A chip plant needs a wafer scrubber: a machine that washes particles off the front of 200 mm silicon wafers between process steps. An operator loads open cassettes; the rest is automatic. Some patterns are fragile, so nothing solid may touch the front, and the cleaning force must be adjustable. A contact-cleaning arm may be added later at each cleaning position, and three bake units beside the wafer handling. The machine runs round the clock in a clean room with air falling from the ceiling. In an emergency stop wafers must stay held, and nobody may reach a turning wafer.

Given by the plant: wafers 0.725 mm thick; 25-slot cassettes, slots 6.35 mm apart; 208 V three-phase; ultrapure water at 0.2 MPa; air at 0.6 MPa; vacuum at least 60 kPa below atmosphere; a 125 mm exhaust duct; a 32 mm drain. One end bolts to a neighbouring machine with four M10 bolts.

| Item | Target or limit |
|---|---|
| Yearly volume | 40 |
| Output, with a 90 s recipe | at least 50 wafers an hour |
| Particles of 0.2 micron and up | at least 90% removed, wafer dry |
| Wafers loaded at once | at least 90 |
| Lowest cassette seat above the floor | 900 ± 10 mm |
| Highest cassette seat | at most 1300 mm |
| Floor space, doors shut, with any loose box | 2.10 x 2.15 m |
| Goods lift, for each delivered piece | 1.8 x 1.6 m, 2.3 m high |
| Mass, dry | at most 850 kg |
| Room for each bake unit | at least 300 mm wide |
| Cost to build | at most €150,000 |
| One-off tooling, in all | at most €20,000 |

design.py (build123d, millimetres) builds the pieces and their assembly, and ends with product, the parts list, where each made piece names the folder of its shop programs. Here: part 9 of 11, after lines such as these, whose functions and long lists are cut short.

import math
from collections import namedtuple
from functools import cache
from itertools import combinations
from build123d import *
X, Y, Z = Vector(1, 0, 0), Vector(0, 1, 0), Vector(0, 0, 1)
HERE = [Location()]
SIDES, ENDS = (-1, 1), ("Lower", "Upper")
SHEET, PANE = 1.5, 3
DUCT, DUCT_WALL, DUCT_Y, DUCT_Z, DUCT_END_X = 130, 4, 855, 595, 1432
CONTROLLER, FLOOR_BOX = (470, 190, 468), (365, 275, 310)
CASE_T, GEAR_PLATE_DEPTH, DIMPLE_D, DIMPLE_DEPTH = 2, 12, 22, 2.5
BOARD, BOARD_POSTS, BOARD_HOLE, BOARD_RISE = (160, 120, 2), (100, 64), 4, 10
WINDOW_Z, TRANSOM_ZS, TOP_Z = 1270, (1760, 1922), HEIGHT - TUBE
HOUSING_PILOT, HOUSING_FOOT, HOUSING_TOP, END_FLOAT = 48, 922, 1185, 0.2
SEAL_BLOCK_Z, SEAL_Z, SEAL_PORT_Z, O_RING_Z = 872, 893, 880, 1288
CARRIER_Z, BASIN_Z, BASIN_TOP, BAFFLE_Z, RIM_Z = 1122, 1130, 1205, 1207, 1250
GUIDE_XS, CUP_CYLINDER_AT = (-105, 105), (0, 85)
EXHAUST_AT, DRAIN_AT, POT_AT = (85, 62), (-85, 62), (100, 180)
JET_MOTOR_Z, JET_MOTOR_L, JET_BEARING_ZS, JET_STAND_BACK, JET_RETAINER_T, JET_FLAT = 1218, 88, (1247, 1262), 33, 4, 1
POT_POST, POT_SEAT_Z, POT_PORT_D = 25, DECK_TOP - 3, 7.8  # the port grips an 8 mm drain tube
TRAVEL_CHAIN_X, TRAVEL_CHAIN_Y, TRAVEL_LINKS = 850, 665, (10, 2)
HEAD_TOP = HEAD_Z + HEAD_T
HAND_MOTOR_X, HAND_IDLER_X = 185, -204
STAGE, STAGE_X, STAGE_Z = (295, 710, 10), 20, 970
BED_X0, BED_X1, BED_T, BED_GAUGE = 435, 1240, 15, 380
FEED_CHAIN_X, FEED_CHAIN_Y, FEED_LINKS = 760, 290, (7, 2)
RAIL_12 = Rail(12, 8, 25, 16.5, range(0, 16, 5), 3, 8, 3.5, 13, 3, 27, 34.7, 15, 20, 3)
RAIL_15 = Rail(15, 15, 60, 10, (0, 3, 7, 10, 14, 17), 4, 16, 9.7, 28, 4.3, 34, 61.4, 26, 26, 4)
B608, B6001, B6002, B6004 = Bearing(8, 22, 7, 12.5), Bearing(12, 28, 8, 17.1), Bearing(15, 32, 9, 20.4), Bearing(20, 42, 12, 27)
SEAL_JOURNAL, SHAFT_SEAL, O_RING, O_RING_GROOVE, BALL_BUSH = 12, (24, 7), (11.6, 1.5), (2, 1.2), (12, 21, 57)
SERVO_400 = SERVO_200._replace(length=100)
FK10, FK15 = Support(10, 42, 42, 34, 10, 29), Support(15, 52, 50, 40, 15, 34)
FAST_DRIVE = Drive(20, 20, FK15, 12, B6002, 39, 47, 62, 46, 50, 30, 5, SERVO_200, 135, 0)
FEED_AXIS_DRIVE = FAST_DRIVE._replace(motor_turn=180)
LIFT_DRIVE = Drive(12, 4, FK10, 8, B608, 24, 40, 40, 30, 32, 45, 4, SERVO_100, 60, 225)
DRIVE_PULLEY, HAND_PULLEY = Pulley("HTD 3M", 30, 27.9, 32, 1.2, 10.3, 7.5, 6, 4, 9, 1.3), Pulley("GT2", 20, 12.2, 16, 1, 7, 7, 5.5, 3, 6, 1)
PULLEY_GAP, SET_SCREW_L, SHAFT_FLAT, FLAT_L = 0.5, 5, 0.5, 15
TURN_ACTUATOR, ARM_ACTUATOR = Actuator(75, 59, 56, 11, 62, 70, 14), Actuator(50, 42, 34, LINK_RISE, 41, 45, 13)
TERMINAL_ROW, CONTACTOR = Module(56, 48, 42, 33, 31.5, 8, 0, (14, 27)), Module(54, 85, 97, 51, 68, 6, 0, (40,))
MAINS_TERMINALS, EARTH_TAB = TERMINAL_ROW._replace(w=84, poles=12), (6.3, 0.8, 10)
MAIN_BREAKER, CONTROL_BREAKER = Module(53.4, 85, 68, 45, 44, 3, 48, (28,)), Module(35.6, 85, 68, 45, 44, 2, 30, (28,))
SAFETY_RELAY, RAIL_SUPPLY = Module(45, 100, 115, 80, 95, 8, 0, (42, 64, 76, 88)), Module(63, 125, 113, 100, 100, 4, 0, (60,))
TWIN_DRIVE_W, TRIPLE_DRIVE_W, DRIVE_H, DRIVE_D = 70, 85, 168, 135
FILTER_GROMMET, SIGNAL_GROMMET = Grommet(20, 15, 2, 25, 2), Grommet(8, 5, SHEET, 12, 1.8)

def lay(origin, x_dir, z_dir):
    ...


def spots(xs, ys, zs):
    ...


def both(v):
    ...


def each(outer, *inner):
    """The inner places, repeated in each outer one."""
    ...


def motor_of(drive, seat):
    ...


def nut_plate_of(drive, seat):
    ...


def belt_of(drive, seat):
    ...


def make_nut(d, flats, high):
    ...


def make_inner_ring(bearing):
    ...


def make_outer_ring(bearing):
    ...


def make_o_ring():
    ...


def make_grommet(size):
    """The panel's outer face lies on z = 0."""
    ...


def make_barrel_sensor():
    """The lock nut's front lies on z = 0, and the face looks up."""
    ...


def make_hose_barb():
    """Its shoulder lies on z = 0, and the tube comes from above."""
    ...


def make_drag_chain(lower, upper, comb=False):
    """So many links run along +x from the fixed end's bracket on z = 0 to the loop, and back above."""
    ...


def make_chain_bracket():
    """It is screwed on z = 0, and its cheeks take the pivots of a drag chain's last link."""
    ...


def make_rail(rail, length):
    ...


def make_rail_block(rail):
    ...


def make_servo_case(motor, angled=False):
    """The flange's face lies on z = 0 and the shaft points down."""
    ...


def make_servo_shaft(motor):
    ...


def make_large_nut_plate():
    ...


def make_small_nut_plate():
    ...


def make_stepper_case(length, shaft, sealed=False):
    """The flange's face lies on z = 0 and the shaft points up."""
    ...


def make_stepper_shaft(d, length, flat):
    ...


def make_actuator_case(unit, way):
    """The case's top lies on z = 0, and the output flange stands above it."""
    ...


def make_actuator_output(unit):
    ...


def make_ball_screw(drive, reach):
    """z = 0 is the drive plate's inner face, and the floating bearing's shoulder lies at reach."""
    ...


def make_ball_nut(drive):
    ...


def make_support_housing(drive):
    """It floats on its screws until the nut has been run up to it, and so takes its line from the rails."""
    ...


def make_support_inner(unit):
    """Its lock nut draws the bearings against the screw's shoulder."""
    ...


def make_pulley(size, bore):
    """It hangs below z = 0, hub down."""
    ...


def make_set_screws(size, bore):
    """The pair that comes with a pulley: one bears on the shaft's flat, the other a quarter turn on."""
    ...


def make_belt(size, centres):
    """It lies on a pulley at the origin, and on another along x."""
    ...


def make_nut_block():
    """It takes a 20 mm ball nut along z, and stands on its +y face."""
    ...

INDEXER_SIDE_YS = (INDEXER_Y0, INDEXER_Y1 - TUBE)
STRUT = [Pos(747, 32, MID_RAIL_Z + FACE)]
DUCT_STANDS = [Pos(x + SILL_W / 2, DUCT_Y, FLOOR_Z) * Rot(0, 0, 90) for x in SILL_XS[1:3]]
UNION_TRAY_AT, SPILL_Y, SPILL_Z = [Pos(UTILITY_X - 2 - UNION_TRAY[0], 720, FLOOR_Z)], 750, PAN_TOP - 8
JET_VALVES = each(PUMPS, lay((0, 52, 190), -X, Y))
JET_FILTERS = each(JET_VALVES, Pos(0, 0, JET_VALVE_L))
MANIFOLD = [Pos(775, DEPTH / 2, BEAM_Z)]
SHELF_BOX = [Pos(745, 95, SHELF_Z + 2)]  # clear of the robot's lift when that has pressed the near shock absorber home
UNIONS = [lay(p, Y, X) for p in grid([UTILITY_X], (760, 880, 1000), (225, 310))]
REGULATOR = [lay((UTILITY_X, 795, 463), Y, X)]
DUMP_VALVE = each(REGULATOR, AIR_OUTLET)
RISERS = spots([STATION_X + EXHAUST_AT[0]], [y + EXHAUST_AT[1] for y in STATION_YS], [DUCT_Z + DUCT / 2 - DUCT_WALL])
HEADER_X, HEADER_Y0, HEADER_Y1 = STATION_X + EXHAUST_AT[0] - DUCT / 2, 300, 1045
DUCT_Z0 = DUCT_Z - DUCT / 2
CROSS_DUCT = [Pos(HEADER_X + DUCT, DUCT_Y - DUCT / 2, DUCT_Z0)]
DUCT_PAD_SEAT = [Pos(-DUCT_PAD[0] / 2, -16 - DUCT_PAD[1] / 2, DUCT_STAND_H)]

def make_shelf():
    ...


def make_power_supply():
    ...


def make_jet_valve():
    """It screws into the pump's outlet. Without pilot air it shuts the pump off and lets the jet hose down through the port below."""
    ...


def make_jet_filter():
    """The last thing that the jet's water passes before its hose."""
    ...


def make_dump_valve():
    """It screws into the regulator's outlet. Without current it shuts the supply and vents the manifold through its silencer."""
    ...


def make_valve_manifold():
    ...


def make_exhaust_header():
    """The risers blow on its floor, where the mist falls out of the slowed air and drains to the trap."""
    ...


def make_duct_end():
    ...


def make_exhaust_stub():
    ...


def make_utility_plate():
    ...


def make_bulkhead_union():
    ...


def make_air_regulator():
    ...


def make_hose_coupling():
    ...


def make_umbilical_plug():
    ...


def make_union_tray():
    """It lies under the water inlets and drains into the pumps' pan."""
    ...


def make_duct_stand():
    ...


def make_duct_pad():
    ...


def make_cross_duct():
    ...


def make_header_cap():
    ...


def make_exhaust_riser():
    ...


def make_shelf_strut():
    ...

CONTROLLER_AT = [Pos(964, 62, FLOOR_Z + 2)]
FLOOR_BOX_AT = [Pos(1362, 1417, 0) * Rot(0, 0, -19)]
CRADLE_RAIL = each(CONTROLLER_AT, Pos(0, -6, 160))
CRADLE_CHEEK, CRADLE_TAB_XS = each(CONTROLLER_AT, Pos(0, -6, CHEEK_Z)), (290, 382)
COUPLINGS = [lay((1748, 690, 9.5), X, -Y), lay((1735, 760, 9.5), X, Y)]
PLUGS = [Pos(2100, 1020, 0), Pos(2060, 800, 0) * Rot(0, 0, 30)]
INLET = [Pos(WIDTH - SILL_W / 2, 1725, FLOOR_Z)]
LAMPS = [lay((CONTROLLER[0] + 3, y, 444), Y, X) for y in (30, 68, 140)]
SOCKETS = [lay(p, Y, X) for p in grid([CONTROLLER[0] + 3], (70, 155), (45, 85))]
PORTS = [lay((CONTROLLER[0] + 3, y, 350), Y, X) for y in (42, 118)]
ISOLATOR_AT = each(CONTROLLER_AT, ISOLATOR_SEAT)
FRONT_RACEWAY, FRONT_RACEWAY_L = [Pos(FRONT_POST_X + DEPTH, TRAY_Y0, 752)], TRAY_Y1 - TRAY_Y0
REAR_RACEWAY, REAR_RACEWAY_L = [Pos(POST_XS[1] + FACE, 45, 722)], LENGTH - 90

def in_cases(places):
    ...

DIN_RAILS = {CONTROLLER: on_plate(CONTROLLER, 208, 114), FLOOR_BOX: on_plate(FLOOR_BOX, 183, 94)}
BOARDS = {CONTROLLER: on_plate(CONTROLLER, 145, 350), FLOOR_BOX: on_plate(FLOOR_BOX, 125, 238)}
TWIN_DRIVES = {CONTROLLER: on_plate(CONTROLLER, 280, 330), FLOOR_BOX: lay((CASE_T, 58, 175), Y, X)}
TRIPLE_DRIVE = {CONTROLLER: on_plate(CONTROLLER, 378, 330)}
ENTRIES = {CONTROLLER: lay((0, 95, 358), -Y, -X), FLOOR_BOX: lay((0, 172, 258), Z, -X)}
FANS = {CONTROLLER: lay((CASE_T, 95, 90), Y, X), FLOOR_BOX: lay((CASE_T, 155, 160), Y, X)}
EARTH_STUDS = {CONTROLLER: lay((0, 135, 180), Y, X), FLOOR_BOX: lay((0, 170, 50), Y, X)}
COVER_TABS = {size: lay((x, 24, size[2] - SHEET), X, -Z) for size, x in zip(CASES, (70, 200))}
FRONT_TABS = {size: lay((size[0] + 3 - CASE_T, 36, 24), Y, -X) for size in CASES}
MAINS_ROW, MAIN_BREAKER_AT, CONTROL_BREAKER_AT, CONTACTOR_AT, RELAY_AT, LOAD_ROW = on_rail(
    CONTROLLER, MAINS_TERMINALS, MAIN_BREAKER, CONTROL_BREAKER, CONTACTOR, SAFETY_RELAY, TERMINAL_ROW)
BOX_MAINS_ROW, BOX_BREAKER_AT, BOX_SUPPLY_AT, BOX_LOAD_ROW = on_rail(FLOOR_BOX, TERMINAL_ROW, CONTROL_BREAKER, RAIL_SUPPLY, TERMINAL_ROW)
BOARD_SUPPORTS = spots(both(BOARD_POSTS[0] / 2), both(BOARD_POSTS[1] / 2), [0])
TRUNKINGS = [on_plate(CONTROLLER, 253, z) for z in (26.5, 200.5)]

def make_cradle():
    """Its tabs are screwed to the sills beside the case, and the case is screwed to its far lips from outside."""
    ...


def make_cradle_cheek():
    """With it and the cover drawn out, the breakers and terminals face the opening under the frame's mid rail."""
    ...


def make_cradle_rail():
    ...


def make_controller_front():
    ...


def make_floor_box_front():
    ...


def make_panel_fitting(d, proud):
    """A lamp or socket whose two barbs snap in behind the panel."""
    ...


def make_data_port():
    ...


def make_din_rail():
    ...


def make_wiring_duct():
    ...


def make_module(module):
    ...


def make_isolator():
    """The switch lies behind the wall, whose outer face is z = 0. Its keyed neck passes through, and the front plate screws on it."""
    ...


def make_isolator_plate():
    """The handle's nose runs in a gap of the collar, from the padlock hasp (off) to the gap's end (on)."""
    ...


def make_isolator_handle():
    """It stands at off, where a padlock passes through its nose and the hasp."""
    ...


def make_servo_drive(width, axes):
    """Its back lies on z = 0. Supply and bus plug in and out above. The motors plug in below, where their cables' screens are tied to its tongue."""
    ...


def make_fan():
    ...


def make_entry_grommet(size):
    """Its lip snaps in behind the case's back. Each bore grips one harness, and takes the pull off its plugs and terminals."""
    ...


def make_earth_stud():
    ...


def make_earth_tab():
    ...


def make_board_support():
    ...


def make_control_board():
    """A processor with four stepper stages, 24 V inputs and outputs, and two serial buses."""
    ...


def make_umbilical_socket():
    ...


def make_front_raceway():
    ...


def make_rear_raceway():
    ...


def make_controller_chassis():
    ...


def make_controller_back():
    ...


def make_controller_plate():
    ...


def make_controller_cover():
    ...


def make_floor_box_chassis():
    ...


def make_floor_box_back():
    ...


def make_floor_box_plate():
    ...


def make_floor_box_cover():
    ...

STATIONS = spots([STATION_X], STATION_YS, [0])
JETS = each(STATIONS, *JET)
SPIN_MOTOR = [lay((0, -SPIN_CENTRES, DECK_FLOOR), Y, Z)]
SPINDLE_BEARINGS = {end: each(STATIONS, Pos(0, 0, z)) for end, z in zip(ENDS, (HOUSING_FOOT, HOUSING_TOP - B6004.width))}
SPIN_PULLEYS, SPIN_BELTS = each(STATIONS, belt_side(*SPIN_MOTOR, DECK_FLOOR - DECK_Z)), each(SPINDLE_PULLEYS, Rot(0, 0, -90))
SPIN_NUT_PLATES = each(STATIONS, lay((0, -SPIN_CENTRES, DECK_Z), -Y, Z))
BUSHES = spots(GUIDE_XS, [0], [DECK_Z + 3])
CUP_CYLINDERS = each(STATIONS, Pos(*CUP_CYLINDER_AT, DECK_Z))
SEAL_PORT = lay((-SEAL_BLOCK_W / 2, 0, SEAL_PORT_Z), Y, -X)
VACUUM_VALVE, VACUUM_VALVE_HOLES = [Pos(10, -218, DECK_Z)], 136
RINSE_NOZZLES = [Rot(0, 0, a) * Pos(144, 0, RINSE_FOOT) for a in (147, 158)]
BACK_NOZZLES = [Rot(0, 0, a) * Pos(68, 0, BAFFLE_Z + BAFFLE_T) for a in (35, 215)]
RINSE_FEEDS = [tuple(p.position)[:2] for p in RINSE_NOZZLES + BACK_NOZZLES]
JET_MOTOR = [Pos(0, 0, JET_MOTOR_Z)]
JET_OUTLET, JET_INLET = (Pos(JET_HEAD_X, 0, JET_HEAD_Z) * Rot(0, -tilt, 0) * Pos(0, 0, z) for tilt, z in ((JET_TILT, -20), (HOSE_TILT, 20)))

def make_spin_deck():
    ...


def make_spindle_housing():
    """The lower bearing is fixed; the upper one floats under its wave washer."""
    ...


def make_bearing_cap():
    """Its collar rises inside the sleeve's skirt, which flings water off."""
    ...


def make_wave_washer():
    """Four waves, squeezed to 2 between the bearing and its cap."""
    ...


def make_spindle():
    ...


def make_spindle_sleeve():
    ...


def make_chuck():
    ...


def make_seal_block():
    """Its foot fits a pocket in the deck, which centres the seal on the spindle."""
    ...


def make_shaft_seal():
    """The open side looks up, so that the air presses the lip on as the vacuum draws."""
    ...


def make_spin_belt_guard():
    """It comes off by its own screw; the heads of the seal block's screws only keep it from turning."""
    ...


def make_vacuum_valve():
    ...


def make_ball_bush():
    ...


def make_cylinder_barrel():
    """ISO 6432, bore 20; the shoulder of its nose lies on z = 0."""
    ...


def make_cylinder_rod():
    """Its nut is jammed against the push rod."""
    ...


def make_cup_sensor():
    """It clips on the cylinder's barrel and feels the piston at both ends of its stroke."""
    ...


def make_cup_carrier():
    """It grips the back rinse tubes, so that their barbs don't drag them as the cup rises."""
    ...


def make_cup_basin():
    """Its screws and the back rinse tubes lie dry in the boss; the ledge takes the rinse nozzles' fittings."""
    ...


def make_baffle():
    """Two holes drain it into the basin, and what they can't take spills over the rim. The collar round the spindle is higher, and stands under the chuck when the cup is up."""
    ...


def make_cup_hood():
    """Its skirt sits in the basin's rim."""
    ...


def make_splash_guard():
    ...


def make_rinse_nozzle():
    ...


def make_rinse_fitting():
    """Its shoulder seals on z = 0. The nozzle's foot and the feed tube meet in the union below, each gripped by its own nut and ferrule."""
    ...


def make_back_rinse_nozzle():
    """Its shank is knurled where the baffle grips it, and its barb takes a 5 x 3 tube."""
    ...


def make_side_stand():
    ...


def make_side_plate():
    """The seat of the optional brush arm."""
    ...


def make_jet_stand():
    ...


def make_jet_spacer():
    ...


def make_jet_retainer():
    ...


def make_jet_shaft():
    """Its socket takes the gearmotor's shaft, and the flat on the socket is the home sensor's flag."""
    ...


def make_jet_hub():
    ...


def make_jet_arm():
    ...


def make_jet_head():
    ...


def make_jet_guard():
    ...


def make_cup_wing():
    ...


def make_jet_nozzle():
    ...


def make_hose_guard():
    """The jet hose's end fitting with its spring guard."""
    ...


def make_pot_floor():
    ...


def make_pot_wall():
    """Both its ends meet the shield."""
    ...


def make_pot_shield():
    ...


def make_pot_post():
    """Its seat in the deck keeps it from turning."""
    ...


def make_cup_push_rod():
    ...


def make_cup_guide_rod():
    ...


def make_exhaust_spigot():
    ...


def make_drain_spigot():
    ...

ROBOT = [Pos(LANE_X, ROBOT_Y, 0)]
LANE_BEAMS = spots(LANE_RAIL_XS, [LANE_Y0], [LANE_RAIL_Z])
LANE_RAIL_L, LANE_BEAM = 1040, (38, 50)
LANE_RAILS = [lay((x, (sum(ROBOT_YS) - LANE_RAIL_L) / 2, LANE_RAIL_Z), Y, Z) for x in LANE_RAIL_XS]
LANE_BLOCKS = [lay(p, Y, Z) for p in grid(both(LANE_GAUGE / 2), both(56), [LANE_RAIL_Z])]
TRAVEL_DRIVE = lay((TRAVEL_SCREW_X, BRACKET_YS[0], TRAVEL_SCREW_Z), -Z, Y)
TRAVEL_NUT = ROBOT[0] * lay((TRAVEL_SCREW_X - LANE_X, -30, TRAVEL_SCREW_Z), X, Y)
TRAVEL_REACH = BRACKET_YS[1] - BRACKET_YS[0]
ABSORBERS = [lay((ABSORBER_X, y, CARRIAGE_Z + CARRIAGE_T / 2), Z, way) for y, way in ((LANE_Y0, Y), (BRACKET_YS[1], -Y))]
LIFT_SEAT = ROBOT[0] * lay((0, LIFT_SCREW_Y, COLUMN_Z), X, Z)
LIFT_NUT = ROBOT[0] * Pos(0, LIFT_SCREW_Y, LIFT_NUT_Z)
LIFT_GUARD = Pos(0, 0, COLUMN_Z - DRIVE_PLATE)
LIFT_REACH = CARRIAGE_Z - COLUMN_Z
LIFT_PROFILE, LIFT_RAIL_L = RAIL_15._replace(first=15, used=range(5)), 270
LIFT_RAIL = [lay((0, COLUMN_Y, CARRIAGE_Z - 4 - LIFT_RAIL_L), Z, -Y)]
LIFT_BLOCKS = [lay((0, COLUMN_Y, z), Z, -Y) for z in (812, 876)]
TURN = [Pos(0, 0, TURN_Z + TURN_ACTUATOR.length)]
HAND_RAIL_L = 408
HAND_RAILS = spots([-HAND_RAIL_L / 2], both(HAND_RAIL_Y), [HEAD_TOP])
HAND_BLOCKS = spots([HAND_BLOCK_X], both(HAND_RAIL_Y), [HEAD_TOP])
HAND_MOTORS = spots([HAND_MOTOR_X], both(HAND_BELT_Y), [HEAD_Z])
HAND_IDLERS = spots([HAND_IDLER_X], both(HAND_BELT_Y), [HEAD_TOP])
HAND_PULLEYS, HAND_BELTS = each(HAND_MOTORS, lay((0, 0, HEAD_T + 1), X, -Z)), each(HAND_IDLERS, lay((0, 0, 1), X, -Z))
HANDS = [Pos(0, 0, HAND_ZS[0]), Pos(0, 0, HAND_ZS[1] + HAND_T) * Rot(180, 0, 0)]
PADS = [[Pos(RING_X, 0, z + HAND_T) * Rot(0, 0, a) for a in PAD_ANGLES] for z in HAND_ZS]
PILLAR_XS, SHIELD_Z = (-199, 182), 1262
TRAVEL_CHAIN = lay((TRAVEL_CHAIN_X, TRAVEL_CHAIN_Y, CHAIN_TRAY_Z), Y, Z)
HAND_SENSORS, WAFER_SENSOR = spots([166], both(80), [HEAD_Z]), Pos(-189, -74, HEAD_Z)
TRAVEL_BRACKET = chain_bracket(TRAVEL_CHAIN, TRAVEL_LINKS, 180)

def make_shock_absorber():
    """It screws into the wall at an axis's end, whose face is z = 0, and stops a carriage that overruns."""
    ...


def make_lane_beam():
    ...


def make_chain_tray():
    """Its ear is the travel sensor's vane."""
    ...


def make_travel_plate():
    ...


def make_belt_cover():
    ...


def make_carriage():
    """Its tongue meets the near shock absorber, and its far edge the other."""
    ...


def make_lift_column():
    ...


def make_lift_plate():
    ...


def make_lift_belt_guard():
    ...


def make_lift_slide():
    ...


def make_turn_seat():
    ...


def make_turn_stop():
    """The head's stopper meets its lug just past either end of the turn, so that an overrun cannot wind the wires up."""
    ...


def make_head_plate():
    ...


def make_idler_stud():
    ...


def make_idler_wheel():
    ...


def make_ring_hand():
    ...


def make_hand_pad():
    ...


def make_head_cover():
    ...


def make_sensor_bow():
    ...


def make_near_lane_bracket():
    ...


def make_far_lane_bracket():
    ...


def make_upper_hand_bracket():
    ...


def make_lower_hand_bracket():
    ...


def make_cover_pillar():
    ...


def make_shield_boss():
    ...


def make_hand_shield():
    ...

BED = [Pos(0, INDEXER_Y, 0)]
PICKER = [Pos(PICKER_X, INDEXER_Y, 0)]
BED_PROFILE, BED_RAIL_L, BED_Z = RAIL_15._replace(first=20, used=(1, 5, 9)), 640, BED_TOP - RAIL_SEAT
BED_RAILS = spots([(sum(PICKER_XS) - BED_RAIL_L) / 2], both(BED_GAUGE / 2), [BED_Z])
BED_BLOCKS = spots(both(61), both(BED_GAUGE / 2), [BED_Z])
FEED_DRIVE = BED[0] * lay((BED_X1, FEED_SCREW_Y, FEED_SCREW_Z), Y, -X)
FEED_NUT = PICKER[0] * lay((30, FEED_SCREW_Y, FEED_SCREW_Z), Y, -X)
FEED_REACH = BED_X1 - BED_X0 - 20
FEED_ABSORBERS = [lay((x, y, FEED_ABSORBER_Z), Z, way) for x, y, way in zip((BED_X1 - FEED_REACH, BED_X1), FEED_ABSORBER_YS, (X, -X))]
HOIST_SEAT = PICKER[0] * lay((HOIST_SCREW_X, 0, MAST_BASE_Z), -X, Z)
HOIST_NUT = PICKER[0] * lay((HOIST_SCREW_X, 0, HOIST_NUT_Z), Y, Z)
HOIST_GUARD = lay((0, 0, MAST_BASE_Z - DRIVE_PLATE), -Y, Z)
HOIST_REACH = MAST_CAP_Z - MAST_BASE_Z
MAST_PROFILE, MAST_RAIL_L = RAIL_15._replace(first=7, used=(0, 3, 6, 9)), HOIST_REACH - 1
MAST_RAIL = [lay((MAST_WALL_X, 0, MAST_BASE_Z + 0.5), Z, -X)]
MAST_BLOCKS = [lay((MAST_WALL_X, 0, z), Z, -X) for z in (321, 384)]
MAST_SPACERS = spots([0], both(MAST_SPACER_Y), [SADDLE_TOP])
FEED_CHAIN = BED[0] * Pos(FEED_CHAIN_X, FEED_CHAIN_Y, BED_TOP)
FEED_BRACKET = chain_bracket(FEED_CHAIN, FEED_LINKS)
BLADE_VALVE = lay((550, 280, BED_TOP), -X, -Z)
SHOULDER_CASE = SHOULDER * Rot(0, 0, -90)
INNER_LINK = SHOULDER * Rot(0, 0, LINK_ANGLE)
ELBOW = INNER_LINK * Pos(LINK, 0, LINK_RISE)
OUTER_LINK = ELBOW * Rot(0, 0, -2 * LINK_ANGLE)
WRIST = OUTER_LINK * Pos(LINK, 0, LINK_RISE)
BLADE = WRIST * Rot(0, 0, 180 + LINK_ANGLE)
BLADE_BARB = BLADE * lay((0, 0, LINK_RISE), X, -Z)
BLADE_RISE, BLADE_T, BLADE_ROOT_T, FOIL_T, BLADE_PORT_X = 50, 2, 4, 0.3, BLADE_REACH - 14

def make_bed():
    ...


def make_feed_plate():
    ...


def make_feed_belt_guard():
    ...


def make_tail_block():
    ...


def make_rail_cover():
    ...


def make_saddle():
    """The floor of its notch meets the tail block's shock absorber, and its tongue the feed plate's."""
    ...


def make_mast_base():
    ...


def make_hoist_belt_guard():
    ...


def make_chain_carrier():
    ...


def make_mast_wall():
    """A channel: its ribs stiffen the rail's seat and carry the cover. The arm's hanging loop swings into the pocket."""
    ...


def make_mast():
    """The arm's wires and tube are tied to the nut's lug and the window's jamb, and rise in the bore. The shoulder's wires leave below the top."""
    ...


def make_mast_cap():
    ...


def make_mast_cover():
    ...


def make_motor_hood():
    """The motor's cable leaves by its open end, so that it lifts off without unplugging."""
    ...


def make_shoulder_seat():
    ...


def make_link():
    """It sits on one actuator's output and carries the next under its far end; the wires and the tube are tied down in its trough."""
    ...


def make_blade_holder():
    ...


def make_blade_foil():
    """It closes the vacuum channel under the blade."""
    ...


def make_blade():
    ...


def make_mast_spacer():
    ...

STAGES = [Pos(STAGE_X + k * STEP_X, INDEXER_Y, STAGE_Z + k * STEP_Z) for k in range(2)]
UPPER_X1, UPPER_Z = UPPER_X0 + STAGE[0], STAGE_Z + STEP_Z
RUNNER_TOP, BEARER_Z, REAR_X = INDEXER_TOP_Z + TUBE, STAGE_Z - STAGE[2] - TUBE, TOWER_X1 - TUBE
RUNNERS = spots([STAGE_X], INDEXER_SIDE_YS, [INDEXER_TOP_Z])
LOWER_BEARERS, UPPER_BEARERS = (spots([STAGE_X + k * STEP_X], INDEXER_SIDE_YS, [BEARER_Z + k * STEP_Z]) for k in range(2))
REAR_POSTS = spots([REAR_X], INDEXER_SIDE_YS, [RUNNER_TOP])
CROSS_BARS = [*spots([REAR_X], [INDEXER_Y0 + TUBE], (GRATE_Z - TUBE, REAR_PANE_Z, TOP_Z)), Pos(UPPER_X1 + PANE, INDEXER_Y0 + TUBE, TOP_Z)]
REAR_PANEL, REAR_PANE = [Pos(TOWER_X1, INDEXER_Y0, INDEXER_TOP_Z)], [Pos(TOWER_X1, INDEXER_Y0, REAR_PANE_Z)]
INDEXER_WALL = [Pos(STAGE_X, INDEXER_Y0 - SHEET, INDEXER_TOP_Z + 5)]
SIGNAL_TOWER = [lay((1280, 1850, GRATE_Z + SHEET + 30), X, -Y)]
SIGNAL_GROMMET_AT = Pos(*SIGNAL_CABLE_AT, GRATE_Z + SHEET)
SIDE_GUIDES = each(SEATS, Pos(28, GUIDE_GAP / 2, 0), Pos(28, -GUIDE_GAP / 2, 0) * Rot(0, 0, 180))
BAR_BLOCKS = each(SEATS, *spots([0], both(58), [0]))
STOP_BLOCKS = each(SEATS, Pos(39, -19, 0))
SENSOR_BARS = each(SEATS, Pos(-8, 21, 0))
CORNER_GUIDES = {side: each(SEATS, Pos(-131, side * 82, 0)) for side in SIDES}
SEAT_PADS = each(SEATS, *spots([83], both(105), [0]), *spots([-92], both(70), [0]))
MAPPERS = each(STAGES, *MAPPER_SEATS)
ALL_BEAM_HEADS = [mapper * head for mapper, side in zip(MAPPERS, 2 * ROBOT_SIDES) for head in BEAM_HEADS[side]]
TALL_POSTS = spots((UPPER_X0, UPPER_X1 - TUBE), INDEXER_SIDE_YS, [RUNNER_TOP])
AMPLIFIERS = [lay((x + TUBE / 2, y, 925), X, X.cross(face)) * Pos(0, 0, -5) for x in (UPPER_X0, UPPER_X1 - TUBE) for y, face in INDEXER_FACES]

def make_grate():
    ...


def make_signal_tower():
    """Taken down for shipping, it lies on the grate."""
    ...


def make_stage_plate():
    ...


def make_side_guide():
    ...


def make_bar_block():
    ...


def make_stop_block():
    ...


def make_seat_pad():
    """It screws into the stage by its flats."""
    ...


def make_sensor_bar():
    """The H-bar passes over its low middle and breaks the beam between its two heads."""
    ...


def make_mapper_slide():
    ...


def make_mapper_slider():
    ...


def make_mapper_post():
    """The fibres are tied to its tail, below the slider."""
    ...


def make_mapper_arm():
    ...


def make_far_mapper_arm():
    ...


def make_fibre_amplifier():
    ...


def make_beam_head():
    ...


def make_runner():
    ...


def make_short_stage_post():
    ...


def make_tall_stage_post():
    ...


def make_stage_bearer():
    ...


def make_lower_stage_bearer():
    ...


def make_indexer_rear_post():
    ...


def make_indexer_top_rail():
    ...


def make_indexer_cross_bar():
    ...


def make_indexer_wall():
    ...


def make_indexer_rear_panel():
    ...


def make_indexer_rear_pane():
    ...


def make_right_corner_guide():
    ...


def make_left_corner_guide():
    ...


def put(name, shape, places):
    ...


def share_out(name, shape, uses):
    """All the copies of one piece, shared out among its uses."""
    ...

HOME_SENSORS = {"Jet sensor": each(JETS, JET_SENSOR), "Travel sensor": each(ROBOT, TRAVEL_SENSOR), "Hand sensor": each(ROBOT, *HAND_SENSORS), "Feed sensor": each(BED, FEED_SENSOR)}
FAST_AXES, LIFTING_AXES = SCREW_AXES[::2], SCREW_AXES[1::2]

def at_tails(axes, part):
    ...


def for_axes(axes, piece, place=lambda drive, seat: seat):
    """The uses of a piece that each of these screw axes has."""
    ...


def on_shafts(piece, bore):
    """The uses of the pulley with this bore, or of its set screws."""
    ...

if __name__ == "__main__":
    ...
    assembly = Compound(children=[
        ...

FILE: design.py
        *put("Jet valve", make_jet_valve(), JET_VALVES),  # Jet valve
        *put("Jet filter", make_jet_filter(), JET_FILTERS),  # Jet filter
        *put("Duct stand", make_duct_stand(), DUCT_STANDS),  # Duct stand
        *put("Duct pad", make_duct_pad(), each(DUCT_STANDS, *DUCT_PAD_SEAT)),  # Duct pad
        *put("Cross duct", make_cross_duct(), CROSS_DUCT),  # Cross duct
        *put("Exhaust header", make_exhaust_header(), [Pos(HEADER_X, HEADER_Y0, DUCT_Z0)]),  # Exhaust header
        *put("Header cap", make_header_cap(), spots([HEADER_X], (HEADER_Y0 - DUCT_WALL, HEADER_Y1), [DUCT_Z0])),  # Header cap
        *put("Exhaust riser", make_exhaust_riser(), RISERS),  # Exhaust riser
        *put("Duct end", make_duct_end(), [lay((DUCT_END_X, DUCT_Y, DUCT_Z), Y, X)]),  # Duct end
        *put("Exhaust stub", make_exhaust_stub(), [lay((DUCT_END_X + DUCT_WALL, DUCT_Y, DUCT_Z), Y, X)]),  # Exhaust stub
        *put("Utility plate", make_utility_plate(), HERE),  # Utility plate
        *put("Union tray", make_union_tray(), UNION_TRAY_AT),  # Union tray
        *put("Bulkhead union", make_bulkhead_union(), UNIONS),  # Bulkhead union
        *put("Union nut", make_nut(20, 27, 6), each(UNIONS, Pos(0, 0, -8))),  # Union nut
        *put("Air regulator", make_air_regulator(), REGULATOR),  # Air regulator
        *put("Dump valve", make_dump_valve(), DUMP_VALVE),  # Dump valve
        *put("Shelf strut", make_shelf_strut(), STRUT),  # Shelf strut
        *put("Shelf", make_shelf(), HERE),  # Shelf
        *put("Power supply", make_power_supply(), SHELF_BOX),  # Power supply
        *put("Valve manifold", make_valve_manifold(), MANIFOLD),  # Valve manifold
        *put("Hose coupling", make_hose_coupling(), COUPLINGS),  # Hose coupling
        *put("Umbilical plug", make_umbilical_plug(), PLUGS),  # Umbilical plug
        *put("Umbilical socket", make_umbilical_socket(), INLET),  # Umbilical socket
        *put("Front raceway", make_front_raceway(), FRONT_RACEWAY),  # Front raceway
        *put("Rear raceway", make_rear_raceway(), REAR_RACEWAY),  # Rear raceway
        *put("Cradle", make_cradle(), CONTROLLER_AT),  # Cradle
        *put("Cradle cheek", make_cradle_cheek(), CRADLE_CHEEK),  # Cradle cheek
        *put("Cradle rail", make_cradle_rail(), CRADLE_RAIL),  # Cradle rail
        *put("Controller chassis", make_controller_chassis(), CONTROLLER_AT),  # Controller chassis
        *put("Controller back", make_controller_back(), CONTROLLER_AT),  # Controller back
        *put("Controller plate", make_controller_plate(), CONTROLLER_AT),  # Controller plate
        *put("Controller front", make_controller_front(), CONTROLLER_AT),  # Controller front
        *put("Pilot lamp", make_panel_fitting(12, 8), each(CONTROLLER_AT, *LAMPS)),  # Pilot lamp
        *put("Power socket", make_panel_fitting(20, 12), each(CONTROLLER_AT, *SOCKETS)),  # Power socket
        *put("Data port", make_data_port(), each(CONTROLLER_AT, *PORTS)),  # Data port
        *put("Controller cover", make_controller_cover(), CONTROLLER_AT),  # Controller cover
        *put("Floor box chassis", make_floor_box_chassis(), FLOOR_BOX_AT),  # Floor box chassis
        *put("Floor box back", make_floor_box_back(), FLOOR_BOX_AT),  # Floor box back
        *put("Floor box plate", make_floor_box_plate(), FLOOR_BOX_AT),  # Floor box plate
        *put("Floor box cover", make_floor_box_cover(), FLOOR_BOX_AT),  # Floor box cover
        *put("Floor box front", make_floor_box_front(), FLOOR_BOX_AT),  # Floor box front
        *put("Earth stud", make_earth_stud(), in_cases(EARTH_STUDS)),  # Earth stud
        *put("Earth nut", make_nut(4, 7, 3.2), each(in_cases(EARTH_STUDS), Pos(0, 0, CASE_T))),  # Earth nut
        *share_out("Earth tab", make_earth_tab(), {"Cover tab": in_cases(COVER_TABS), "Front tab": in_cases(FRONT_TABS)}),  # Earth tab
        *put("Entry grommet", make_entry_grommet(CONTROLLER), in_cases(ENTRIES)[:1]),  # Entry grommet
        *put("Floor box grommet", make_entry_grommet(FLOOR_BOX), in_cases(ENTRIES)[1:]),  # Floor box grommet
        *put("Fan", make_fan(), in_cases(FANS)),  # Fan
        *put("Top-hat rail", make_din_rail(), in_cases(DIN_RAILS)),  # Top-hat rail
        *put("Wiring duct", make_wiring_duct(), each(CONTROLLER_AT, *TRUNKINGS)),  # Wiring duct
        *put("Mains terminal row", make_module(MAINS_TERMINALS), [MAINS_ROW]),  # Mains terminal row
        *put("Terminal row", make_module(TERMINAL_ROW), [LOAD_ROW, BOX_MAINS_ROW, BOX_LOAD_ROW]),  # Terminal row
        *put("Isolator", make_isolator(), ISOLATOR_AT),  # Isolator
        *put("Isolator plate", make_isolator_plate(), ISOLATOR_AT),  # Isolator plate
        *put("Isolator handle", make_isolator_handle(), ISOLATOR_AT),  # Isolator handle
        *put("Main breaker", make_module(MAIN_BREAKER), [MAIN_BREAKER_AT]),  # Main breaker
        *put("Control breaker", make_module(CONTROL_BREAKER), [CONTROL_BREAKER_AT, BOX_BREAKER_AT]),  # Control breaker
        *put("Contactor", make_module(CONTACTOR), [CONTACTOR_AT]),  # Contactor
        *put("Safety relay", make_module(SAFETY_RELAY), [RELAY_AT]),  # Safety relay
        *put("Rail supply", make_module(RAIL_SUPPLY), [BOX_SUPPLY_AT]),  # Rail supply
        *put("Twin drive", make_servo_drive(TWIN_DRIVE_W, 2), in_cases(TWIN_DRIVES)),  # Twin drive
        *put("Triple drive", make_servo_drive(TRIPLE_DRIVE_W, 3), in_cases(TRIPLE_DRIVE)),  # Triple drive
        *put("Board support", make_board_support(), each(in_cases(BOARDS), *BOARD_SUPPORTS)),  # Board support
        *put("Control board", make_control_board(), each(in_cases(BOARDS), Pos(0, 0, BOARD_RISE))),  # Control board
        *put("Spin deck", make_spin_deck(), STATIONS),  # Spin deck
        *share_out("Spindle bearing outer", make_outer_ring(B6004), {f"{end} spindle bearing outer": places for end, places in SPINDLE_BEARINGS.items()}),  # Spindle bearing outer
        *share_out("Spindle bearing inner", make_inner_ring(B6004), {f"{end} spindle bearing inner": places for end, places in SPINDLE_BEARINGS.items()}),  # Spindle bearing inner
        *put("Spindle housing", make_spindle_housing(), STATIONS),  # Spindle housing
        *put("Spindle", make_spindle(), STATIONS),  # Spindle
        *put("Wave washer", make_wave_washer(), each(STATIONS, Pos(0, 0, HOUSING_TOP))),  # Wave washer
        *put("Bearing cap", make_bearing_cap(), STATIONS),  # Bearing cap
        *put("Spin motor case", make_servo_case(SERVO_400), each(STATIONS, *SPIN_MOTOR)),  # Spin motor case
        *put("Spin motor shaft", make_servo_shaft(SERVO_400), each(STATIONS, *SPIN_MOTOR)),  # Spin motor shaft
        *share_out("Large nut plate", make_large_nut_plate(), {"Spin nut plate": SPIN_NUT_PLATES, **for_axes(FAST_AXES, "nut plate", nut_plate_of)}),  # Large nut plate
        *share_out("Small nut plate", make_small_nut_plate(), for_axes(LIFTING_AXES, "nut plate", nut_plate_of)),  # Small nut plate
        *share_out("Pulley bore 8", make_pulley(DRIVE_PULLEY, 8), on_shafts("pulley", 8)),  # Pulley bore 8
        *share_out("Set screws bore 8", make_set_screws(DRIVE_PULLEY, 8), on_shafts("set screws", 8)),  # Set screws bore 8
        *share_out("Pulley bore 12", make_pulley(DRIVE_PULLEY, 12), on_shafts("pulley", 12)),  # Pulley bore 12
        *share_out("Set screws bore 12", make_set_screws(DRIVE_PULLEY, 12), on_shafts("set screws", 12)),  # Set screws bore 12
        *share_out("Pulley bore 14", make_pulley(DRIVE_PULLEY, 14), on_shafts("pulley", 14)),  # Pulley bore 14
        *share_out("Set screws bore 14", make_set_screws(DRIVE_PULLEY, 14), on_shafts("set screws", 14)),  # Set screws bore 14
        *share_out("Long belt", make_belt(DRIVE_PULLEY, FAST_DRIVE.centres), {"Spin belt": SPIN_BELTS, **for_axes(FAST_AXES, "belt", belt_of)}),  # Long belt
        *share_out("Short belt", make_belt(DRIVE_PULLEY, LIFT_DRIVE.centres), for_axes(LIFTING_AXES, "belt", belt_of)),  # Short belt
        *share_out("Large support", make_support_housing(FAST_DRIVE), for_axes(FAST_AXES, "support")),  # Large support
        *share_out("Large support inner", make_support_inner(FK15), for_axes(FAST_AXES, "support inner")),  # Large support inner
        *share_out("Small support", make_support_housing(LIFT_DRIVE), for_axes(LIFTING_AXES, "support")),  # Small support
        *share_out("Small support inner", make_support_inner(FK10), for_axes(LIFTING_AXES, "support inner")),  # Small support inner
        *put("Seal block", make_seal_block(), STATIONS),  # Seal block
        *put("Shaft seal", make_shaft_seal(), each(STATIONS, Pos(0, 0, SEAL_Z - SHAFT_SEAL[1]))),  # Shaft seal
        *share_out("Hose barb", make_hose_barb(), {"Seal barb": each(STATIONS, SEAL_PORT), "Blade barb": each(PICKER, BLADE_BARB)}),  # Hose barb
        *share_out("O-ring", make_o_ring(), {"Chuck ring": each(STATIONS, Pos(0, 0, O_RING_Z)), "Blade ring": each(PICKER, BLADE * Pos(0, 0, BLADE_RISE - O_RING_GROOVE[1] / 2))}),  # O-ring
        *put("Spin belt guard", make_spin_belt_guard(), STATIONS),  # Spin belt guard
        *share_out("Vacuum valve", make_vacuum_valve(), {"Chuck valve": each(STATIONS, *VACUUM_VALVE), "Blade valve": each(BED, BLADE_VALVE)}),  # Vacuum valve
        *put("Ball bush", make_ball_bush(), each(STATIONS, *BUSHES)),  # Ball bush
        *put("Cup cylinder barrel", make_cylinder_barrel(), CUP_CYLINDERS),  # Cup cylinder barrel
        *put("Cup cylinder rod", make_cylinder_rod(), CUP_CYLINDERS),  # Cup cylinder rod
        *put("Cup sensor", make_cup_sensor(), CUP_CYLINDERS),  # Cup sensor
        *put("Cup push rod", make_cup_push_rod(), each(STATIONS, Pos(*CUP_CYLINDER_AT, CARRIER_Z))),  # Cup push rod
        *put("Cup guide rod", make_cup_guide_rod(), each(STATIONS, *spots(GUIDE_XS, [0], [CARRIER_Z]))),  # Cup guide rod
        *put("Cup carrier", make_cup_carrier(), STATIONS),  # Cup carrier
        *put("Cup basin", make_cup_basin(), STATIONS),  # Cup basin
        *put("Exhaust spigot", make_exhaust_spigot(), each(STATIONS, Pos(*EXHAUST_AT, BASIN_Z - 115))),  # Exhaust spigot
        *put("Drain spigot", make_drain_spigot(), each(STATIONS, Pos(*DRAIN_AT, BASIN_Z - 115))),  # Drain spigot
        *put("Baffle", make_baffle(), STATIONS),  # Baffle
        *put("Back rinse nozzle", make_back_rinse_nozzle(), each(STATIONS, *BACK_NOZZLES)),  # Back rinse nozzle
        *put("Cup hood", make_cup_hood(), STATIONS),  # Cup hood
        *put("Cup wing", make_cup_wing(), STATIONS),  # Cup wing
        *put("Splash guard", make_splash_guard(), STATIONS),  # Splash guard
        *put("Rinse fitting", make_rinse_fitting(), each(STATIONS, *(Pos(*at, BASIN_Z) for at in RINSE_FEEDS[:2]))),  # Rinse fitting
        *put("Rinse nozzle", make_rinse_nozzle(), each(STATIONS, *RINSE_NOZZLES)),  # Rinse nozzle
        *put("Spindle sleeve", make_spindle_sleeve(), STATIONS),  # Spindle sleeve
        *put("Chuck", make_chuck(), STATIONS),  # Chuck
        *put("Side stand", make_side_stand(), STATIONS),  # Side stand
        *put("Side plate", make_side_plate(), STATIONS),  # Side plate
        *put("Jet stand", make_jet_stand(), JETS),  # Jet stand
        *put("Jet guard", make_jet_guard(), JETS),  # Jet guard
        *put("Jet motor case", make_stepper_case(JET_MOTOR_L, 8, sealed=True), each(JETS, *JET_MOTOR)),  # Jet motor case
        *put("Jet motor shaft", make_stepper_shaft(8, 25, JET_FLAT), each(JETS, JET_MOTOR[0] * Rot(0, 0, 180))),  # Jet motor shaft
        *put("Jet shaft", make_jet_shaft(), JETS),  # Jet shaft
        *share_out("Jet bearing outer", make_outer_ring(B6001), {f"{end} jet outer": each(JETS, Pos(0, 0, z)) for end, z in zip(ENDS, JET_BEARING_ZS)}),  # Jet bearing outer
        *share_out("Jet bearing inner", make_inner_ring(B6001), {f"{end} jet inner": each(JETS, Pos(0, 0, z)) for end, z in zip(ENDS, JET_BEARING_ZS)}),  # Jet bearing inner
        *put("Jet spacer", make_jet_spacer(), each(JETS, Pos(0, 0, JET_BEARING_ZS[0] + B6001.width))),  # Jet spacer
        *put("Jet retainer", make_jet_retainer(), JETS),  # Jet retainer
        *share_out("Home sensor", make_barrel_sensor(), HOME_SENSORS),  # Home sensor
        *put("Jet hub", make_jet_hub(), JETS),  # Jet hub
        *put("Jet arm", make_jet_arm(), JETS),  # Jet arm
        *put("Jet head", make_jet_head(), JETS),  # Jet head
        *put("Jet nozzle", make_jet_nozzle(), each(JETS, JET_OUTLET)),  # Jet nozzle
        *put("Hose guard", make_hose_guard(), each(JETS, JET_INLET)),  # Hose guard
        *put("Pot post", make_pot_post(), each(STATIONS, Pos(*POT_AT, POT_SEAT_Z))),  # Pot post
        *put("Pot floor", make_pot_floor(), STATIONS),  # Pot floor
        *put("Pot shield", make_pot_shield(), STATIONS),  # Pot shield
        *put("Pot wall", make_pot_wall(), STATIONS),  # Pot wall
        *put("Lift column", make_lift_column(), ROBOT),  # Lift column
        *put("Lift rail", make_rail(LIFT_PROFILE, LIFT_RAIL_L), each(ROBOT, *LIFT_RAIL)),  # Lift rail
        *put("Lift block", make_rail_block(RAIL_15), each(ROBOT, *LIFT_BLOCKS)),  # Lift block
        *put("Lift slide", make_lift_slide(), ROBOT),  # Lift slide
        *put("Lift ball nut", make_ball_nut(LIFT_DRIVE), [LIFT_NUT]),  # Lift ball nut
        *put("Lift ball screw", make_ball_screw(LIFT_DRIVE, LIFT_REACH), [LIFT_SEAT]),  # Lift ball screw
        *put("Lift plate", make_lift_plate(), ROBOT),  # Lift plate
        *put("Lift motor case", make_servo_case(LIFT_DRIVE.motor, angled=True), [motor_of(LIFT_DRIVE, LIFT_SEAT)]),  # Lift motor case
        *put("Lift motor shaft", make_servo_shaft(LIFT_DRIVE.motor), [motor_of(LIFT_DRIVE, LIFT_SEAT)]),  # Lift motor shaft
        *put("Lift belt guard", make_lift_belt_guard(), each(ROBOT, LIFT_GUARD)),  # Lift belt guard
        *put("Carriage", make_carriage(), ROBOT),  # Carriage
        *share_out("Small tail bearing outer", make_outer_ring(LIFT_DRIVE.tail), at_tails(LIFTING_AXES, "bearing outer")),  # Small tail bearing outer
        *share_out("Small tail bearing inner", make_inner_ring(LIFT_DRIVE.tail), at_tails(LIFTING_AXES, "bearing inner")),  # Small tail bearing inner
        *put("Travel nut block", make_nut_block(), [TRAVEL_NUT]),  # Travel nut block
        *put("Near lane bracket", make_near_lane_bracket(), HERE),  # Near lane bracket
        *share_out("Shock absorber", make_shock_absorber(), {"Near absorber": ABSORBERS[:1], "Far absorber": ABSORBERS[1:], "Tail absorber": each(BED, FEED_ABSORBERS[0]), "Feed absorber": each(BED, FEED_ABSORBERS[1])}),  # Shock absorber
        *put("Lane beam", make_lane_beam(), LANE_BEAMS),  # Lane beam
        *put("Lane rail", make_rail(RAIL_15, LANE_RAIL_L), LANE_RAILS),  # Lane rail
        *put("Lane block", make_rail_block(RAIL_15), each(ROBOT, *LANE_BLOCKS)),  # Lane block
        *put("Travel ball nut", make_ball_nut(FAST_DRIVE), [TRAVEL_NUT]),  # Travel ball nut
        *put("Travel ball screw", make_ball_screw(FAST_DRIVE, TRAVEL_REACH), [TRAVEL_DRIVE]),  # Travel ball screw
        *put("Travel plate", make_travel_plate(), HERE),  # Travel plate
        *put("Travel motor case", make_servo_case(FAST_DRIVE.motor, angled=True), [motor_of(FAST_DRIVE, TRAVEL_DRIVE)]),  # Travel motor case
        *put("Travel motor shaft", make_servo_shaft(FAST_DRIVE.motor), [motor_of(FAST_DRIVE, TRAVEL_DRIVE)]),  # Travel motor shaft
        *put("Belt cover", make_belt_cover(), HERE),  # Belt cover
        *put("Far lane bracket", make_far_lane_bracket(), HERE),  # Far lane bracket
        *share_out("Large tail bearing outer", make_outer_ring(FAST_DRIVE.tail), at_tails(FAST_AXES, "bearing outer")),  # Large tail bearing outer

        *share_out("Large tail bearing inner", make_inner_ring(FAST_DRIVE.tail), at_tails(FAST_AXES, "bearing inner")),  # Large tail bearing inner
        *put("Chain tray", make_chain_tray(), HERE),  # Chain tray
        *put("Travel chain", make_drag_chain(*TRAVEL_LINKS), [TRAVEL_CHAIN]),  # Travel chain
        *share_out("Chain bracket", make_chain_bracket(), {"Travel bracket": TRAVEL_BRACKET, "Feed bracket": FEED_BRACKET}),  # Chain bracket
        *put("Turn seat", make_turn_seat(), ROBOT),  # Turn seat
        *put("Turn actuator case", make_actuator_case(TURN_ACTUATOR, -Z), each(ROBOT, *TURN)),  # Turn actuator case
        *put("Turn actuator output", make_actuator_output(TURN_ACTUATOR), each(ROBOT, *TURN)),  # Turn actuator output
        *put("Turn stop", make_turn_stop(), each(ROBOT, *TURN)),  # Turn stop
        *put("Head plate", make_head_plate(), ROBOT),  # Head plate
        *put("Hand motor case", make_stepper_case(34, 5), each(ROBOT, *HAND_MOTORS)),  # Hand motor case
        *put("Hand motor shaft", make_stepper_shaft(5, 24, SHAFT_FLAT), each(ROBOT, *HAND_MOTORS)),  # Hand motor shaft
        *put("Hand rail", make_rail(RAIL_12, HAND_RAIL_L), each(ROBOT, *HAND_RAILS)),  # Hand rail
        *put("Hand block", make_rail_block(RAIL_12), each(ROBOT, *HAND_BLOCKS)),  # Hand block
        *put("Hand pulley", make_pulley(HAND_PULLEY, 5), each(ROBOT, *HAND_PULLEYS)),  # Hand pulley
        *put("Hand set screws", make_set_screws(HAND_PULLEY, 5), each(ROBOT, *HAND_PULLEYS)),  # Hand set screws
        *put("Idler stud", make_idler_stud(), each(ROBOT, *HAND_IDLERS)),  # Idler stud
        *put("Idler wheel", make_idler_wheel(), each(ROBOT, *HAND_IDLERS)),  # Idler wheel
        *put("Hand belt", make_belt(HAND_PULLEY, HAND_MOTOR_X - HAND_IDLER_X), each(ROBOT, *HAND_BELTS)),  # Hand belt
        *put("Upper hand bracket", make_upper_hand_bracket(), ROBOT),  # Upper hand bracket
        *put("Lower hand bracket", make_lower_hand_bracket(), ROBOT),  # Lower hand bracket
        *put("Cover pillar", make_cover_pillar(), each(ROBOT, *spots(PILLAR_XS, [0], [HEAD_TOP]))),  # Cover pillar
        *put("Head cover", make_head_cover(), ROBOT),  # Head cover
        *put("Shield boss", make_shield_boss(), ROBOT),  # Shield boss
        *put("Hand shield", make_hand_shield(), ROBOT),  # Hand shield
        *put("Lower hand", make_ring_hand(), each(ROBOT, HANDS[1])),  # Lower hand
        *put("Lower hand pad", make_hand_pad(), each(ROBOT, *PADS[1])),  # Lower hand pad
        *put("Upper hand", make_ring_hand(), each(ROBOT, HANDS[0])),  # Upper hand
        *put("Upper hand pad", make_hand_pad(), each(ROBOT, *PADS[0])),  # Upper hand pad
        *put("Sensor bow", make_sensor_bow(), ROBOT),  # Sensor bow
        *put("Wafer sensor", make_barrel_sensor(), each(ROBOT, WAFER_SENSOR)),  # Wafer sensor
        *put("Bed", make_bed(), BED),  # Bed
        *put("Bed rail", make_rail(BED_PROFILE, BED_RAIL_L), each(BED, *BED_RAILS)),  # Bed rail
        *put("Bed block", make_rail_block(RAIL_15), each(PICKER, *BED_BLOCKS)),  # Bed block
        *put("Saddle", make_saddle(), PICKER),  # Saddle
        *put("Feed nut block", make_nut_block(), [FEED_NUT]),  # Feed nut block
        *put("Feed ball nut", make_ball_nut(FAST_DRIVE), [FEED_NUT]),  # Feed ball nut
        *put("Feed ball screw", make_ball_screw(FAST_DRIVE, FEED_REACH), [FEED_DRIVE]),  # Feed ball screw
        *put("Feed plate", make_feed_plate(), BED),  # Feed plate
        *put("Feed motor case", make_servo_case(FAST_DRIVE.motor), [motor_of(FEED_AXIS_DRIVE, FEED_DRIVE)]),  # Feed motor case
        *put("Feed motor shaft", make_servo_shaft(FAST_DRIVE.motor), [motor_of(FEED_AXIS_DRIVE, FEED_DRIVE)]),  # Feed motor shaft
        *put("Feed belt guard", make_feed_belt_guard(), BED),  # Feed belt guard
        *put("Tail block", make_tail_block(), BED),  # Tail block
        *put("Feed chain", make_drag_chain(*FEED_LINKS, comb=True), [FEED_CHAIN]),  # Feed chain
        *put("Rail cover", make_rail_cover(), each(BED, *spots([0], both(BED_GAUGE / 2), [0]))),  # Rail cover
        *put("Mast wall", make_mast_wall(), PICKER),  # Mast wall
        *put("Mast rail", make_rail(MAST_PROFILE, MAST_RAIL_L), each(PICKER, *MAST_RAIL)),  # Mast rail
        *put("Mast block", make_rail_block(RAIL_15), each(PICKER, *MAST_BLOCKS)),  # Mast block
        *put("Mast", make_mast(), PICKER),  # Mast
        *put("Hoist ball nut", make_ball_nut(LIFT_DRIVE), [HOIST_NUT]),  # Hoist ball nut
        *put("Hoist ball screw", make_ball_screw(LIFT_DRIVE, HOIST_REACH), [HOIST_SEAT]),  # Hoist ball screw
        *put("Mast base", make_mast_base(), PICKER),  # Mast base
        *put("Hoist motor case", make_servo_case(LIFT_DRIVE.motor, angled=True), [motor_of(LIFT_DRIVE, HOIST_SEAT)]),  # Hoist motor case
        *put("Hoist motor shaft", make_servo_shaft(LIFT_DRIVE.motor), [motor_of(LIFT_DRIVE, HOIST_SEAT)]),  # Hoist motor shaft
        *put("Hoist belt guard", make_hoist_belt_guard(), each(PICKER, HOIST_GUARD)),  # Hoist belt guard
        *put("Mast cover", make_mast_cover(), PICKER),  # Mast cover
        *put("Mast cap", make_mast_cap(), PICKER),  # Mast cap
        *put("Mast spacer", make_mast_spacer(), each(PICKER, *MAST_SPACERS)),  # Mast spacer
        *put("Chain carrier", make_chain_carrier(), PICKER),  # Chain carrier
        *put("Motor hood", make_motor_hood(), PICKER),  # Motor hood
        *put("Shoulder seat", make_shoulder_seat(), PICKER),  # Shoulder seat
        *put("Shoulder case", make_actuator_case(ARM_ACTUATOR, -Z), each(PICKER, SHOULDER_CASE)),  # Shoulder case
        *put("Shoulder output", make_actuator_output(ARM_ACTUATOR), each(PICKER, INNER_LINK)),  # Shoulder output
        *put("Inner link", make_link(), each(PICKER, INNER_LINK)),  # Inner link
        *put("Elbow case", make_actuator_case(ARM_ACTUATOR, Z), each(PICKER, ELBOW)),  # Elbow case
        *put("Elbow output", make_actuator_output(ARM_ACTUATOR), each(PICKER, OUTER_LINK)),  # Elbow output
        *put("Outer link", make_link(), each(PICKER, OUTER_LINK)),  # Outer link
        *put("Wrist case", make_actuator_case(ARM_ACTUATOR, Z), each(PICKER, WRIST)),  # Wrist case
        *put("Wrist output", make_actuator_output(ARM_ACTUATOR), each(PICKER, BLADE)),  # Wrist output
        *put("Blade holder", make_blade_holder(), each(PICKER, BLADE)),  # Blade holder
        *put("Blade", make_blade(), each(PICKER, BLADE)),  # Blade
        *put("Blade foil", make_blade_foil(), each(PICKER, BLADE)),  # Blade foil
        *put("Runner", make_runner(), RUNNERS),  # Runner
        *put("Short stage post", make_short_stage_post(), spots([STAGE_X], INDEXER_SIDE_YS, [RUNNER_TOP])),  # Short stage post
        *put("Tall stage post", make_tall_stage_post(), TALL_POSTS),  # Tall stage post
        *put("Lower stage bearer", make_lower_stage_bearer(), LOWER_BEARERS),  # Lower stage bearer
        *put("Stage bearer", make_stage_bearer(), UPPER_BEARERS),  # Stage bearer
        *put("Indexer rear post", make_indexer_rear_post(), REAR_POSTS),  # Indexer rear post
        *put("Indexer top rail", make_indexer_top_rail(), spots([UPPER_X1 + PANE], INDEXER_SIDE_YS, [TOP_Z])),  # Indexer top rail
        *put("Indexer cross bar", make_indexer_cross_bar(), CROSS_BARS),  # Indexer cross bar
        *put("Indexer wall", make_indexer_wall(), INDEXER_WALL),  # Indexer wall
        *put("Grate", make_grate(), HERE),  # Grate
        *put("Signal grommet", make_grommet(SIGNAL_GROMMET), [SIGNAL_GROMMET_AT]),  # Signal grommet
        *put("Signal tower", make_signal_tower(), SIGNAL_TOWER),  # Signal tower
        *put("Indexer rear panel", make_indexer_rear_panel(), REAR_PANEL),  # Indexer rear panel
        *put("Indexer rear pane", make_indexer_rear_pane(), REAR_PANE),  # Indexer rear pane
        *put("Mapper slide", make_mapper_slide(), MAPPERS),  # Mapper slide
        *put("Mapper slider", make_mapper_slider(), MAPPERS),  # Mapper slider
        *put("Mapper post", make_mapper_post(), MAPPERS),  # Mapper post
        *put("Stage plate", make_stage_plate(), STAGES),  # Stage plate
        *put("Seat pad", make_seat_pad(), each(STAGES, *SEAT_PADS)),  # Seat pad
        *put("Side guide", make_side_guide(), each(STAGES, *SIDE_GUIDES)),  # Side guide
        *put("Bar block", make_bar_block(), each(STAGES, *BAR_BLOCKS)),  # Bar block
        *put("Stop block", make_stop_block(), each(STAGES, *STOP_BLOCKS)),  # Stop block
        *put("Right corner guide", make_right_corner_guide(), each(STAGES, *CORNER_GUIDES[-1])),  # Right corner guide
        *put("Left corner guide", make_left_corner_guide(), each(STAGES, *CORNER_GUIDES[1])),  # Left corner guide
        *put("Sensor bar", make_sensor_bar(), each(STAGES, *SENSOR_BARS)),  # Sensor bar
        *put("Mapper arm", make_mapper_arm(), MAPPERS[::2]),  # Mapper arm
        *put("Far mapper arm", make_far_mapper_arm(), MAPPERS[1::2]),  # Far mapper arm
        *put("Beam head", make_beam_head(), ALL_BEAM_HEADS),  # Beam head
        *put("Fibre amplifier", make_fibre_amplifier(), AMPLIFIERS),  # Fibre amplifier
